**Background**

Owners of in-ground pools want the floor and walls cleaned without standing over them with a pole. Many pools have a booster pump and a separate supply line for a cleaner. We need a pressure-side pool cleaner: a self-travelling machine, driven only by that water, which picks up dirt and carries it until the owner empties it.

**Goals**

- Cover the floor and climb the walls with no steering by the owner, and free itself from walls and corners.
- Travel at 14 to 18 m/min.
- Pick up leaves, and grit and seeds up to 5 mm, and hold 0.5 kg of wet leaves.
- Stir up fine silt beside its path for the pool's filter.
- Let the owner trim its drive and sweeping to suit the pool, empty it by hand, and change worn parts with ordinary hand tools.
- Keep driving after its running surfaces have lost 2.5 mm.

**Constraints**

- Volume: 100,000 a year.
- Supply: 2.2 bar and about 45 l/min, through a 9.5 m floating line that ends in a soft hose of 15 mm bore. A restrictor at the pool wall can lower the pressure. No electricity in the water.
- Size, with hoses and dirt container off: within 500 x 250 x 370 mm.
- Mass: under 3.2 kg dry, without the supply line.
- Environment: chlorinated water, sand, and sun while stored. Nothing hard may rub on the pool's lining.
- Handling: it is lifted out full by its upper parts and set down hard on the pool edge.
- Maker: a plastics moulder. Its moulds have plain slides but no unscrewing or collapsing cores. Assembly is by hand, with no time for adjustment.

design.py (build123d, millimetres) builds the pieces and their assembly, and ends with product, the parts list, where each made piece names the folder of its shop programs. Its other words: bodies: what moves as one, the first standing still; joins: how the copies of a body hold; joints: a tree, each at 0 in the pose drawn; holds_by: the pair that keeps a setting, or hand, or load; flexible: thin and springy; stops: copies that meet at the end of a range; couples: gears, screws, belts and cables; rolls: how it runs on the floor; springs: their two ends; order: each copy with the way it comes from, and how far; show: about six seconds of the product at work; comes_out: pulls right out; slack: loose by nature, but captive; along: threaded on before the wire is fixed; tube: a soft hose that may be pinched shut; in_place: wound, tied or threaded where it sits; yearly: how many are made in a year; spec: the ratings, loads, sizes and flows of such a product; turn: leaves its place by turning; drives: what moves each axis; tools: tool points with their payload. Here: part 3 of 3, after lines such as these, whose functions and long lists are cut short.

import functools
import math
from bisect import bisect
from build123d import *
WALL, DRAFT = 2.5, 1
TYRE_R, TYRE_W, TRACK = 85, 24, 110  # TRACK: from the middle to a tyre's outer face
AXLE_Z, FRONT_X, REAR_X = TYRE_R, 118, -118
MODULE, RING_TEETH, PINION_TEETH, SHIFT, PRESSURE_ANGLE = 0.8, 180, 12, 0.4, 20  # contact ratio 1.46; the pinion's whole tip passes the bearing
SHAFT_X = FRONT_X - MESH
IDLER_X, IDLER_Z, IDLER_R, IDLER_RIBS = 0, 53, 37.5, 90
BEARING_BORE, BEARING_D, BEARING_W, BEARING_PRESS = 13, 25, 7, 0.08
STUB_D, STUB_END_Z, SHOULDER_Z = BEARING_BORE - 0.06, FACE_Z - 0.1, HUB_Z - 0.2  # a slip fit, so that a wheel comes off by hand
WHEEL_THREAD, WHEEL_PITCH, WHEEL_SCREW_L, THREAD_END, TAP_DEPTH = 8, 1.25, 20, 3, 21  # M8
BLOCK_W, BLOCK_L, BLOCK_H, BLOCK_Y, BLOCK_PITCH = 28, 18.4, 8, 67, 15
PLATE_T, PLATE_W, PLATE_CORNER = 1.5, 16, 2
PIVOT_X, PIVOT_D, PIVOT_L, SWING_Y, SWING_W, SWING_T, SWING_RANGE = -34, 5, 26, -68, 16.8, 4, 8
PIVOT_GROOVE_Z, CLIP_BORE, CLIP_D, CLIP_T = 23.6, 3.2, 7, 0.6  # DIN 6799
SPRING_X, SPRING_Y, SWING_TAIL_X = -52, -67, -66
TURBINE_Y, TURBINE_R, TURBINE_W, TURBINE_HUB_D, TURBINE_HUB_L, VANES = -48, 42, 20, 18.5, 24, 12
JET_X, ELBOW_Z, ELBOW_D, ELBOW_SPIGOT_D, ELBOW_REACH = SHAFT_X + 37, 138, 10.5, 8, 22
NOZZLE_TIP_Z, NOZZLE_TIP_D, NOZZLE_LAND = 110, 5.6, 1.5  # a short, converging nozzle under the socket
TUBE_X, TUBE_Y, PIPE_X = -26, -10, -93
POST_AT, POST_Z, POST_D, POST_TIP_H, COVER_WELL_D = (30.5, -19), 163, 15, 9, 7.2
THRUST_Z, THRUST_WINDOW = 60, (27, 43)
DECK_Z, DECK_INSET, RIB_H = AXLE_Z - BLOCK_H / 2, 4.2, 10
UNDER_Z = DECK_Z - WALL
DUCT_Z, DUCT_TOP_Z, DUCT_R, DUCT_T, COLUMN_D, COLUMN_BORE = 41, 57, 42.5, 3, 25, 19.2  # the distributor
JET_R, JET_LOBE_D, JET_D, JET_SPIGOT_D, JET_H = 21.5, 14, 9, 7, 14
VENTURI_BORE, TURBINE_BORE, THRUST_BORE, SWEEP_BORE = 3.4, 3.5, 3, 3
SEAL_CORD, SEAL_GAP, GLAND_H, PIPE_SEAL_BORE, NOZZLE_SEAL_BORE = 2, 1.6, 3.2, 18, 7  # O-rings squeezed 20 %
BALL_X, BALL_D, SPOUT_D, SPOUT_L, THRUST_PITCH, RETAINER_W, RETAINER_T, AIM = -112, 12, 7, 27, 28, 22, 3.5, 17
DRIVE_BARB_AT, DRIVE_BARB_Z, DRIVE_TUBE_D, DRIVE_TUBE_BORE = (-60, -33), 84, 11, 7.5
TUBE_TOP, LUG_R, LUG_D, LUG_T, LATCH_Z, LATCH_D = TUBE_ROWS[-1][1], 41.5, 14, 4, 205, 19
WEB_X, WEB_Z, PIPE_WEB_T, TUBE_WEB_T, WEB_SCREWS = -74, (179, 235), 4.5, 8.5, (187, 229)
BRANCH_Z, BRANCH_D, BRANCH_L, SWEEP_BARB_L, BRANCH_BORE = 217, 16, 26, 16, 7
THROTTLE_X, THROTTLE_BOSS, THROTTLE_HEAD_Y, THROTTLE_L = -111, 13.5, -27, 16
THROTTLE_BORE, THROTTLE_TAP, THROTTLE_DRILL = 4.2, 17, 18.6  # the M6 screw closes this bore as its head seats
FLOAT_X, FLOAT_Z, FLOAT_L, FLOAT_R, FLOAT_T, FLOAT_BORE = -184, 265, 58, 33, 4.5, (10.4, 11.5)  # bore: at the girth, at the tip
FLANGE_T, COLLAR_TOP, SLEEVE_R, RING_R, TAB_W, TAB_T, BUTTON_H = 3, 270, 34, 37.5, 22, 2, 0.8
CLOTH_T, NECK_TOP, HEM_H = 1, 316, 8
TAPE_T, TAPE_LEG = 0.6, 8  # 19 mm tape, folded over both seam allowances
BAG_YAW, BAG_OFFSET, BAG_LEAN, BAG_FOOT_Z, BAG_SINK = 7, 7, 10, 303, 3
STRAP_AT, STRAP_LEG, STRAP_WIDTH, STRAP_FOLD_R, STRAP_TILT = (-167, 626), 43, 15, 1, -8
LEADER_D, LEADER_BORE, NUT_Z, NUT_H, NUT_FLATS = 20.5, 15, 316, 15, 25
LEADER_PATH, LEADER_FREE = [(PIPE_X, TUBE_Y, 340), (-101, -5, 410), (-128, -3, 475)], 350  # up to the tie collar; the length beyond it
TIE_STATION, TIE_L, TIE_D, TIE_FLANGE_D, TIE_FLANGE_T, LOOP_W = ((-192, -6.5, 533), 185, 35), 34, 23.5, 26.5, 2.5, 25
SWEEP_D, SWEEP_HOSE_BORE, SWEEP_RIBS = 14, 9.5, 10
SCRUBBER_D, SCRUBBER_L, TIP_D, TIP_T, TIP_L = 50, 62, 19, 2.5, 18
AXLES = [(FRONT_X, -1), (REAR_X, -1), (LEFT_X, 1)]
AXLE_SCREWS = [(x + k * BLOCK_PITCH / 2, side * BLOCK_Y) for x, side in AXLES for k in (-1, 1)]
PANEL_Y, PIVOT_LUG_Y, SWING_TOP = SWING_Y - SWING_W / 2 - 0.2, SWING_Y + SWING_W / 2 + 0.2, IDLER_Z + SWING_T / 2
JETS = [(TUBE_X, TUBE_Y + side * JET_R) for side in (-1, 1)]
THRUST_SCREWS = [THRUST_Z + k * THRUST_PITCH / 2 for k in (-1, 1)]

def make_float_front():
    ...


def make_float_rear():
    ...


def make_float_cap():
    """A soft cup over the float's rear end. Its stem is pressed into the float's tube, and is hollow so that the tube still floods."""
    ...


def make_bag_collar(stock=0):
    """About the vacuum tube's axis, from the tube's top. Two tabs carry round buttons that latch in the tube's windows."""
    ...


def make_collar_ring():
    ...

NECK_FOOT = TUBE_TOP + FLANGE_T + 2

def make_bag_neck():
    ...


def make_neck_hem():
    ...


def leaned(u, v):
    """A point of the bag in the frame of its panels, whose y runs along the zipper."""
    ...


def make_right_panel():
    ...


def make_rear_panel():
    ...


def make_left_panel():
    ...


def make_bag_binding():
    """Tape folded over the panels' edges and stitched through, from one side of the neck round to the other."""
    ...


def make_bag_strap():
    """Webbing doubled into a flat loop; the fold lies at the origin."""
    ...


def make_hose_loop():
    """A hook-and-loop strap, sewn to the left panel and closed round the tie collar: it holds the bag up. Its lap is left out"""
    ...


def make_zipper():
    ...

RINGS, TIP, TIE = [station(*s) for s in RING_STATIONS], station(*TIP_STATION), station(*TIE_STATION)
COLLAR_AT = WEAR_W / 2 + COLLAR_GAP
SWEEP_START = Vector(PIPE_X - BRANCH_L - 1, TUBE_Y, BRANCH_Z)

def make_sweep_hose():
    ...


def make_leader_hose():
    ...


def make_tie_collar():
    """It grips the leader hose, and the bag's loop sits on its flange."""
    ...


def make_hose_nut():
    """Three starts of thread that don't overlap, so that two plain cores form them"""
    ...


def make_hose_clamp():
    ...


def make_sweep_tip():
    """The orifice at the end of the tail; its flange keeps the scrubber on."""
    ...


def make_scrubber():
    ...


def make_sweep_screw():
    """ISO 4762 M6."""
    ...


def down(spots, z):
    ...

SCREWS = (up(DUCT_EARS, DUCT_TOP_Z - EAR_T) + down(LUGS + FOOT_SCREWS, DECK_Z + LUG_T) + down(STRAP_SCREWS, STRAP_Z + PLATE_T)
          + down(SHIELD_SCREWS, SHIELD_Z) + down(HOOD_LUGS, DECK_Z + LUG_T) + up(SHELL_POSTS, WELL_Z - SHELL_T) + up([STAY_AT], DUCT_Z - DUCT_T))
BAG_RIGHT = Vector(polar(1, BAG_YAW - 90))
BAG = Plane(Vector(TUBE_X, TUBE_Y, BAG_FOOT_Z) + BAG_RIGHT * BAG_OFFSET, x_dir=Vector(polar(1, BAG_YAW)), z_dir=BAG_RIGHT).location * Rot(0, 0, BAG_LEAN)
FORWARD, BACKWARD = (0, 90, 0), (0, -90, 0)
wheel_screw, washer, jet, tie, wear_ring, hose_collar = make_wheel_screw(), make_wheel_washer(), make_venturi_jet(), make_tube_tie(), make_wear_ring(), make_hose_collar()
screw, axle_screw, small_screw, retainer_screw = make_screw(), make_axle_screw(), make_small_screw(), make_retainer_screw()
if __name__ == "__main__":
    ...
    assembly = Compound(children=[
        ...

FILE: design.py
        Location((THROTTLE_X, THROTTLE_HEAD_Y, BRANCH_Z), (90, 0, 0)) * make_sweep_screw(),  # Sweep screw-1
        Location((FLOAT_X, TUBE_Y, FLOAT_Z), FORWARD) * make_float_front(),  # Float front-1
        Location((FLOAT_X, TUBE_Y, FLOAT_Z), BACKWARD) * make_float_rear(),  # Float rear-1
        Location((FLOAT_X, TUBE_Y, FLOAT_Z), BACKWARD) * make_float_cap(),  # Float cap-1
        Location((TUBE_X, TUBE_Y, TUBE_TOP)) * make_bag_collar(),  # Bag collar-1
        Location((TUBE_X, TUBE_Y, TUBE_TOP + FLANGE_T - 0.6)) * make_collar_ring(),  # Collar ring-1
        Location((TUBE_X, TUBE_Y, NECK_FOOT)) * make_bag_neck(),  # Bag neck-1
        Location((TUBE_X, TUBE_Y, NECK_TOP - HEM_H)) * make_neck_hem(),  # Neck hem-1
        BAG * make_bag_binding(),  # Bag binding-1
        BAG * make_left_panel(),  # Left panel-1
        BAG * make_right_panel(),  # Right panel-1
        BAG * make_rear_panel(),  # Rear panel-1
        BAG * make_zipper(),  # Zipper-1
        BAG * Location(leaned(*STRAP_AT), STRAP_TILT - BAG_LEAN) * Pos(0, 0, CLOTH_T + TAPE_T) * make_bag_strap(),  # Bag strap-1
        TIE.offset(TIE_FLANGE_T - TIE_L / 2).location * make_hose_loop(),  # Hose loop-1
        TIE.offset(-TIE_L / 2).location * make_tie_collar(),  # Tie collar-1
        make_leader_hose(),  # Leader hose-1
        Location((PIPE_X, TUBE_Y, NUT_Z)) * make_hose_nut(),  # Hose nut-1
        make_sweep_hose(),  # Sweep hose-1
        Location(SWEEP_START - Vector(7, 0, 0), BACKWARD) * make_hose_clamp(),  # Hose clamp-1
        *[ring.location * wear_ring for ring in RINGS],  # Wear ring
        *[ring.location * Rot(flip, 0, 0) * Pos(0, 0, COLLAR_AT) * hose_collar for ring in RINGS for flip in (180, 0)],  # Hose collar
        TIP.offset(-TIP_T - SCRUBBER_L).location * make_scrubber(),  # Scrubber-1
        TIP.location * make_sweep_tip(),  # Sweep tip-1
        *[place * screw for place in SCREWS],  # Screw
        *[place * axle_screw for place in down(AXLE_SCREWS, DECK_Z + BLOCK_H + PLATE_T)],  # Axle screw
        *[Location((WEB_X, TUBE_Y - WALL, z), (90, 0, 0)) * small_screw for z in WEB_SCREWS],  # Small screw
        Location((*POST_AT, POST_Z + WALL)) * small_screw,  # Small screw-3
        *[Location((BALL_X - RETAINER_T, TUBE_Y, z), BACKWARD) * retainer_screw for z in THRUST_SCREWS],  # Retainer screw
    ])


# ---------------------------------------------------------------- product

def copies(name, first, last=None):
    return [f"{name}-{k}" for k in range(first, (last or first) + 1)]


def made(name, material, finish="black plastic", **more):
    return {name: {"folder": name.lower().replace(" ", "_"), "material": material, "finish": finish, **more}}


def put(names, way, travel=40):
    return {"put": [names] if isinstance(names, str) else names, "from": list(way), "travel": travel}


def bearing(name, k):
    return [f"{name} inner-{k}", f"{name} outer-{k}"]


def wheel_steps(k, wheel, side, tyre=None):
    """Builds a wheel with its bearings and tyre, slides it on its axle and screws it down."""
    out, back = (0, side, 0), (0, -side, 0)
    steps = [{"put": [wheel]}, put(bearing("Wheel bearing", 2 * k - 1), back), put(bearing("Wheel bearing", 2 * k), out)] + ([put(tyre, out)] if tyre else [])
    return [{"group": f"wheel {k}", "steps": steps}, put(f"@wheel {k}", out), put(f"Wheel washer-{k}", out), put(f"Wheel screw-{k}", out)]


UP, DOWN, RIGHT, LEFT, AHEAD, ASTERN = (0, 0, 1), (0, 0, -1), (0, -1, 0), (0, 1, 0), (1, 0, 0), (-1, 0, 0)
ACETAL, STAINLESS, MATT, CLOTH = "acetal (POM)", "stainless steel 316", "#2a2a2c plastic", "#161616 fabric"
STAINLESS_PART = {"material": STAINLESS, "finish": "stainless steel"}
WHEEL_BEARING = {"bought": f"open acetal ball bearing {BEARING_BORE} x {BEARING_D} x {BEARING_W}, 316 balls", "material": ACETAL, "finish": "white plastic"}
SHAFT_BEARING = {"bought": "open acetal ball bearing 6901, 12 x 24 x 6, 316 balls", "material": ACETAL, "finish": "white plastic"}
STUB_THREAD = [{"male": False, "d": WHEEL_THREAD, "pitch": WHEEL_PITCH, "from": [0, 0, STUB_END_Z - THREAD_END + 1], "to": [0, 0, STUB_END_Z - TAP_DEPTH]}]
GEAR_RATIO = RING_TEETH / PINION_TEETH
WHEEL_RPM, SUPPLY_BAR, LOSS_BAR = 30, 2.2, 0.8  # lost in the feed pipe, distributor, drive tube and elbow
JET_NEWTONS = 2 * 0.9 * (SUPPLY_BAR - LOSS_BAR) / 10 * math.pi * TURBINE_BORE ** 2 / 4
STALL_NM = 1.3 * JET_NEWTONS * (JET_X - SHAFT_X) / 1000  # the cupped vanes turn the jet partly back
THROTTLE_SHUT = 360 * (TUBE_Y - THROTTLE_BOSS - THROTTLE_HEAD_Y)
INLET = list(TIE.offset(LEADER_FREE - 3).origin)

# Supply: water at 2.2 bar and about 45 l/min from the booster pump; there is no cable, board or sensor, and stopping the pump stops all.
# Leader hose > feed pipe > sweep screw > sweep hose > tip; feed pipe > distributor > two venturi jets, thrust nozzle, drive tube > elbow > turbine.
product = {
    "name": "Pressure-side pool cleaner",
    "yearly": 100000,
    "pieces": {
        **made("Frame", "ABS", "#121316 plastic"), **made("Top cover", "ASA", "#0a0a0c gloss plastic"), **made("Bottom shell", "ASA"),
        **made("Large wheel", ACETAL, "#1e1e20 plastic"), **made("Small wheel", ACETAL, "#1e1e20 plastic"), **made("Tyre", "TPU", "#2e2e2f rubber"),
        **made("Axle", ACETAL, "white plastic", threads=STUB_THREAD), **made("Swing axle", ACETAL, threads=STUB_THREAD), **made("Sand guard", ACETAL), **made("Wheel washer", ACETAL),
        **made("Wheel screw", ACETAL, threads=[{"male": True, "d": WHEEL_THREAD, "pitch": WHEEL_PITCH, "from": [0, 0, -THREAD_END], "to": [0, 0, -WHEEL_SCREW_L]}]),
        **made("Swing spring", STAINLESS, "stainless steel"), **made("Axle plate", STAINLESS, "stainless steel"), **made("Bearing strap", STAINLESS, "stainless steel"),
        **made("Drive shaft", STAINLESS, "stainless steel"), **made("Turbine", "ABS", "white plastic"), **made("Short spacer", ACETAL, "white plastic"), **made("Long spacer", ACETAL, "white plastic"),
        **made("Turbine cover", "ABS", "white plastic"), **made("Turbine elbow", "ABS", "white plastic"), **made("Shaft shield", "ABS", "white plastic"),
        **made("Distributor", "PVC"), **made("Distributor lid", "PVC"), **made("Venturi jet", "PVC", "white plastic"),
        **made("Thrust nozzle", ACETAL), **made("Thrust retainer", ACETAL), **made("Vacuum tube", "ASA"),
        **made("Feed pipe", "ASA", threads=[{"male": False, "d": 6, "pitch": 1, "from": [THROTTLE_X, TUBE_Y - THROTTLE_BOSS, BRANCH_Z], "to": [THROTTLE_X, TUBE_Y - THROTTLE_BOSS + THROTTLE_TAP, BRANCH_Z]}]),
        **made("Float front", "PVC", "#1a1a1c plastic"), **made("Float rear", "PVC", "#1a1a1c plastic"), **made("Float cap", "TPU", "#2e2e2f rubber"), **made("Bag collar", ACETAL), **made("Collar ring", ACETAL),
        **made("Bag neck", "fabric", CLOTH), **made("Neck hem", "fabric", CLOTH), **made("Hose loop", "fabric", CLOTH), **made("Bag strap", "fabric", CLOTH),
        **made("Left panel", "fabric", CLOTH), **made("Right panel", "fabric", CLOTH), **made("Rear panel", "fabric", CLOTH),
        **made("Hose nut", ACETAL), **made("Tie collar", "PP"), **made("Wear ring", "TPU", "#27406f rubber"), **made("Hose collar", "PP"), **made("Sweep tip", ACETAL, MATT), **made("Scrubber", "foam", "#303030 foam"),
        "Wheel bearing inner": {**WHEEL_BEARING, "grams": 1}, "Wheel bearing outer": {**WHEEL_BEARING, "grams": 4},
        "Shaft bearing inner": {**SHAFT_BEARING, "grams": 1}, "Shaft bearing outer": {**SHAFT_BEARING, "grams": 3},
        "Bag binding": {"bought": "polyester binding tape 19 mm", "material": "fabric", "finish": CLOTH, "grams": 5},
        "Zipper": {"bought": "No. 5 moulded-tooth zipper, 280 mm, with slider", "material": "fabric", "finish": MATT, "grams": 9},
        "Leader hose": {"bought": "soft pool cleaner feed hose 15 x 20.5, 4 bar", "material": "TPU", "finish": "black plastic", "tube": LEADER_D},
        "Sweep hose": {"bought": "soft ribbed sweep hose 3/8 inch, 4 bar", "material": "TPU", "finish": "black plastic", "tube": SWEEP_D},
        "Drive tube": {"bought": "soft tube 7.5 x 11, 4 bar", "material": "TPU", "finish": "white plastic", "tube": DRIVE_TUBE_D},
        "Tube tie": {"bought": "cable tie 3.5 mm", "material": "PA6", "finish": "black plastic", "flexible": True},
        "Hose clamp": {"bought": "snap-grip hose clip 14 mm", "material": "PA6", "finish": "black plastic"},
        "Pipe seal": {"bought": f"ORING {PIPE_SEAL_BORE}x{SEAL_CORD}", "material": "rubber EPDM"}, "Nozzle seal": {"bought": f"ORING {NOZZLE_SEAL_BORE}x{SEAL_CORD}", "material": "rubber EPDM"},
        "Pivot pin": {"bought": f"grooved clevis pin {PIVOT_D} x {PIVOT_L}", **STAINLESS_PART}, "Pivot clip": {"bought": f"DIN6799 {CLIP_BORE}", **STAINLESS_PART},
        "Sweep screw": {"bought": f"ISO4762 M6x{THROTTLE_L}", **STAINLESS_PART},  # ordered with a nylon patch, which locks and seals its thread
        "Screw": {"bought": "TAPPING 4.2x13", **STAINLESS_PART}, "Axle screw": {"bought": "TAPPING 4.2x19", **STAINLESS_PART},
        "Small screw": {"bought": "TAPPING 3.5x9.5", **STAINLESS_PART}, "Retainer screw": {"bought": "TAPPING 2.9x9.5", **STAINLESS_PART},
    },
    # Each bearing's balls and cage are one with its outer ring
    "bodies": {
        "frame": ["Frame-1"],
        "turbine": ["Drive shaft-1", "Turbine-1", "Short spacer-1", "Long spacer-1", *copies("Shaft bearing inner", 1, 2)],
        **{f"{name} wheel": [f"Large wheel-{k}", f"Tyre-{k}", *copies("Wheel bearing outer", 2 * k - 1, 2 * k)] for k, name in enumerate(("front", "rear", "left"), 1)},
        "swing axle": ["Swing axle-1", "Wheel washer-4", "Wheel screw-4", *copies("Wheel bearing inner", 7, 8)],
        "small wheel": ["Small wheel-1", *copies("Wheel bearing outer", 7, 8)],
        "thrust nozzle": ["Thrust nozzle-1"],
        "sweep screw": ["Sweep screw-1"],
        **{f"wear ring {k}": [f"Wear ring-{k}"] for k in range(1, 7)},
    },
    "joins": [
        # Wheel bearings and sand guards are pushed in by hand; shoulders on both sides keep them, and flats key the guards
        *[[f"Wheel bearing outer-{k}", f"Large wheel-{(k + 1) // 2}" if k < 7 else "Small wheel-1", "press"] for k in range(1, 9)],
        *[[f"Tyre-{k}", f"Large wheel-{k}", "press"] for k in (1, 2, 3)],
        ["Sand guard-1", "Axle-1", "press"], ["Sand guard-2", "Axle-3", "press"], ["Turbine-1", "Drive shaft-1", "overmould"],
        ["Turbine elbow-1", "Turbine cover-1", "glue"], ["Distributor lid-1", "Distributor-1", "glue"], *[[jet, "Distributor-1", "glue"] for jet in copies("Venturi jet", 1, 2)],
        ["Drive tube-1", "Distributor-1", "press"], ["Drive tube-1", "Turbine elbow-1", "press"], *[[tie, "Drive tube-1", "clamp"] for tie in copies("Tube tie", 1, 2)],
        ["Float front-1", "Float rear-1", "glue"], ["Float cap-1", "Float rear-1", "press"], ["Float front-1", "Feed pipe-1", "snap"],
        # The bag's neck is pinched between the collar's beads and the ring
        ["Bag collar-1", "Vacuum tube-1", "snap"], ["Bag neck-1", "Bag collar-1", "press"], ["Collar ring-1", "Bag neck-1", "press"],
        *[[a + "-1", b + "-1", "sew"] for a, b in (("Neck hem", "Bag neck"), ("Right panel", "Bag neck"), ("Left panel", "Bag neck"), ("Right panel", "Bag binding"), ("Left panel", "Bag binding"),
                                                    ("Rear panel", "Bag binding"), ("Zipper", "Right panel"), ("Zipper", "Rear panel"), ("Bag strap", "Bag binding"),
                                                    ("Right panel", "Left panel"), ("Hose loop", "Left panel"))],
        # The hose nut is run down over the barb once the hose is on, and its thread presses a groove of its own into the hose
        ["Leader hose-1", "Feed pipe-1", "press"], ["Hose nut-1", "Leader hose-1", "press"], ["Tie collar-1", "Leader hose-1", "press"], ["Hose loop-1", "Tie collar-1", "tie"],
        ["Sweep hose-1", "Feed pipe-1", "press"], ["Hose clamp-1", "Sweep hose-1", "clamp"], ["Sweep tip-1", "Sweep hose-1", "press"], ["Scrubber-1", "Sweep hose-1", "press"],
        *[[collar, "Sweep hose-1", "press"] for collar in copies("Hose collar", 1, 12)],
    ],
    "joints": [
        {"name": "turbine", "type": "hinge", "on": "frame", "moves": "turbine", "at": [SHAFT_X, 0, AXLE_Z], "axis": LEFT},
        *[{"name": name, "type": "hinge", "on": "frame", "moves": name, "at": [x, side * (TRACK - TYRE_W / 2), AXLE_Z], "axis": LEFT} for name, (x, side) in zip(("front wheel", "rear wheel", "left wheel"), AXLES)],
        {"name": "swing axle", "type": "hinge", "on": "frame", "moves": "swing axle", "at": [PIVOT_X, SWING_Y, IDLER_Z], "axis": LEFT, "range": [0, SWING_RANGE]},
        {"name": "small wheel", "type": "hinge", "on": "swing axle", "moves": "small wheel", "at": [IDLER_X, TYRE_W / 2 - TRACK, IDLER_Z], "axis": LEFT},
        {"name": "thrust nozzle", "type": "ball", "on": "frame", "moves": "thrust nozzle", "at": [BALL_X, TUBE_Y, THRUST_Z], "axis": ASTERN, "range": [-AIM, AIM], "holds_by": ["Nozzle seal-1", "Thrust nozzle-1"]},
        {"name": "sweep screw", "type": "screw", "on": "frame", "moves": "sweep screw", "at": [THROTTLE_X, TUBE_Y - THROTTLE_BOSS, BRANCH_Z], "axis": LEFT, "pitch": 1, "range": [-13 * 360, THROTTLE_SHUT], "comes_out": True},
        *[{"name": f"wear ring {k}", "type": "hinge", "on": "frame", "moves": f"wear ring {k}", "at": list(ring.origin), "axis": list(ring.z_dir), "slack": True} for k, ring in enumerate(RINGS, 1)],
    ],
    # New tyres stop the swing axle at 0. As they wear the spring lifts it further, and its slot lets the small wheel centre itself between them
    "stops": [{"joint": "swing axle", "at": 0, "between": ["Small wheel-1", "Tyre-1"]}, {"joint": "swing axle", "at": SWING_RANGE, "between": ["Swing axle-1", "Frame-1"]},
              {"joint": "sweep screw", "at": THROTTLE_SHUT, "between": ["Sweep screw-1", "Feed pipe-1"]}],
    "couples": [
        {"follows": "front wheel", "drive": "turbine", "ratio": 1 / GEAR_RATIO, "between": ["Large wheel-1", "Drive shaft-1"]},
        {"follows": "left wheel", "drive": "turbine", "ratio": 1 / GEAR_RATIO, "between": ["Large wheel-3", "Drive shaft-1"]},
        {"follows": "small wheel", "drive": "front wheel", "between": ["Small wheel-1", "Tyre-1"], "friction": True},
        {"follows": "rear wheel", "drive": "small wheel", "between": ["Tyre-2", "Small wheel-1"], "friction": True},
    ],
    # The turbine runs whenever water flows; the supply pressure sets its speed. Rated: what is left at speed, flooded
    "drives": [{"joint": "turbine", "by": ["Turbine cover-1", "Turbine-1"], "rated": round(0.6 * STALL_NM, 2), "peak": round(STALL_NM, 2), "speed": round(6 * WHEEL_RPM * GEAR_RATIO), "brake": False}],
    # The payload is an estimate: a bag of wet leaves
    "tools": [{"on": "Bag collar-1", "at": [TUBE_X - 120, TUBE_Y - 20, 400], "payload_kg": 0.5}],
    "rolls": {"along": AHEAD, "wheels": [["front wheel", "Tyre-1"], ["rear wheel", "Tyre-2"], ["left wheel", "Tyre-3"]], "driven_by": "front wheel"},
    "springs": [{"copy": "Swing spring-1", "from": ["frame", [SPRING_X, SPRING_Y, UNDER_Z]], "to": ["swing axle", [SPRING_X, SPRING_Y, SWING_TOP]]}],
    "order": [
        {"put": ["Frame-1"]},
        {"group": "distributor", "steps": [{"put": ["Distributor-1"]}, put(copies("Venturi jet", 1, 2), UP), put("Distributor lid-1", DOWN), put("Screw-20", DOWN)]},
        put("@distributor", DOWN, 80), put(copies("Screw", 1, 3), DOWN),
        put("Pipe seal-1", UP), put("Feed pipe-1", UP, 110), put(copies("Screw", 7, 8), UP), put("Vacuum tube-1", UP, 250), put(copies("Screw", 4, 6), UP, 180), put(copies("Small screw", 1, 2), RIGHT),
        # The turbine comes on the shaft in the mould
        {"group": "shaft", "steps": [{"put": ["Drive shaft-1"]}, put("Turbine-1", RIGHT, 70), put("Short spacer-1", RIGHT, 50), put("Long spacer-1", LEFT, 140),
                                     put(bearing("Shaft bearing", 1), RIGHT), put(bearing("Shaft bearing", 2), LEFT)]},
        put("@shaft", UP, 130), put(copies("Bearing strap", 1, 2), UP), put(copies("Screw", 9, 12), UP), put("Shaft shield-1", UP), put(copies("Screw", 13, 14), UP),
        {"group": "turbine cover", "steps": [{"put": ["Turbine cover-1"]}, put("Turbine elbow-1", UP)]},
        put("@turbine cover", UP, 90), put(copies("Screw", 15, 16), UP),
        {"put": ["Drive tube-1"], "in_place": "threaded"}, {"put": copies("Tube tie", 1, 2), "in_place": "tied"},
        put(copies("Axle", 1, 3), UP, 60), put(copies("Axle plate", 1, 3), UP), put(copies("Axle screw", 1, 6), UP), put("Sand guard-1", RIGHT), put("Sand guard-2", LEFT),
        put("Swing spring-1", DOWN, 60), put("Swing axle-1", DOWN, 60), put("Pivot pin-1", RIGHT), put("Pivot clip-1", DOWN),
        put("Bottom shell-1", DOWN, 110), put(copies("Screw", 17, 19), DOWN, 70),
        put("Nozzle seal-1", ASTERN), put("Thrust nozzle-1", ASTERN), put("Thrust retainer-1", ASTERN), put(copies("Retainer screw", 1, 2), ASTERN),
        *wheel_steps(1, "Large wheel-1", -1, "Tyre-1"), *wheel_steps(2, "Large wheel-2", -1, "Tyre-2"), *wheel_steps(3, "Large wheel-3", 1, "Tyre-3"), *wheel_steps(4, "Small wheel-1", -1),
        {"put": ["Top cover-1"], "turn": {"at": [-300, 0, 195], "axis": RIGHT, "angle": 10}, "path": [[0, 0, 36], [-50, 0, 0], [0, 0, 36], [-26, 0, 0], [0, 0, 160]]},
        put("Small screw-3", UP), put("Sweep screw-1", RIGHT),
        {"group": "tail", "steps": [{"put": ["Sweep hose-1"]},
                                    *[{"put": [name], "along": "Sweep hose-1"} for k in range(1, 7) for name in (f"Hose collar-{2 * k - 1}", f"Wear ring-{k}", f"Hose collar-{2 * k}")],
                                    put("Scrubber-1", TIP.z_dir, 70), put("Sweep tip-1", TIP.z_dir), put("Hose clamp-1", AHEAD)]},
        put("@tail", ASTERN),
        {"group": "float", "steps": [{"put": ["Float front-1"]}, put("Float rear-1", ASTERN), put("Float cap-1", ASTERN)]}, put("@float", ASTERN, 60),
        {"group": "bag", "steps": [{"put": ["Left panel-1"]}, put(["Right panel-1", "Rear panel-1"], BAG_RIGHT), put("Zipper-1", BAG_RIGHT), {"put": ["Bag binding-1"], "in_place": "wound"},
                                   put("Bag strap-1", BAG_RIGHT), put("Bag neck-1", DOWN), put("Neck hem-1", DOWN, 90), put("Collar ring-1", DOWN), put("Bag collar-1", DOWN)]},
        put("Leader hose-1", UP, 20), {"put": ["Hose nut-1"], "along": "Leader hose-1"}, {"put": ["Tie collar-1"], "along": "Leader hose-1"},
        put("@bag", UP, 60), {"put": ["Hose loop-1"], "in_place": "tied"},
    ],
    "show": [
        {"move": {"thrust nozzle.tilt": AIM, "sweep screw": -540}, "seconds": 0.8},
        {"move": {"thrust nozzle.tilt": 0}, "seconds": 0.5},
        {"move": {"turbine": round(2 * 360 * GEAR_RATIO)}, "seconds": 2 * 60 / WHEEL_RPM, "steady": True},
    ],
    "spec": {
        "grams": 2900,
        "flows": [*[{"of": "water", "bar": SUPPLY_BAR, "in": INLET, "out": out, "bore": 2.5} for out in (
                      *([x, y, DUCT_TOP_Z + JET_H - 1] for x, y in JETS), [JET_X, TURBINE_Y, NOZZLE_TIP_Z + 1], [BALL_X - SPOUT_L + 1, TUBE_Y, THRUST_Z])],
                  {"of": "water", "bar": SUPPLY_BAR, "in": INLET, "out": list(TIP.offset(-1).origin), "open": {"sweep screw": -540}, "shut": {"sweep screw": THROTTLE_SHUT}, "bore": 2.5}],
    },
}
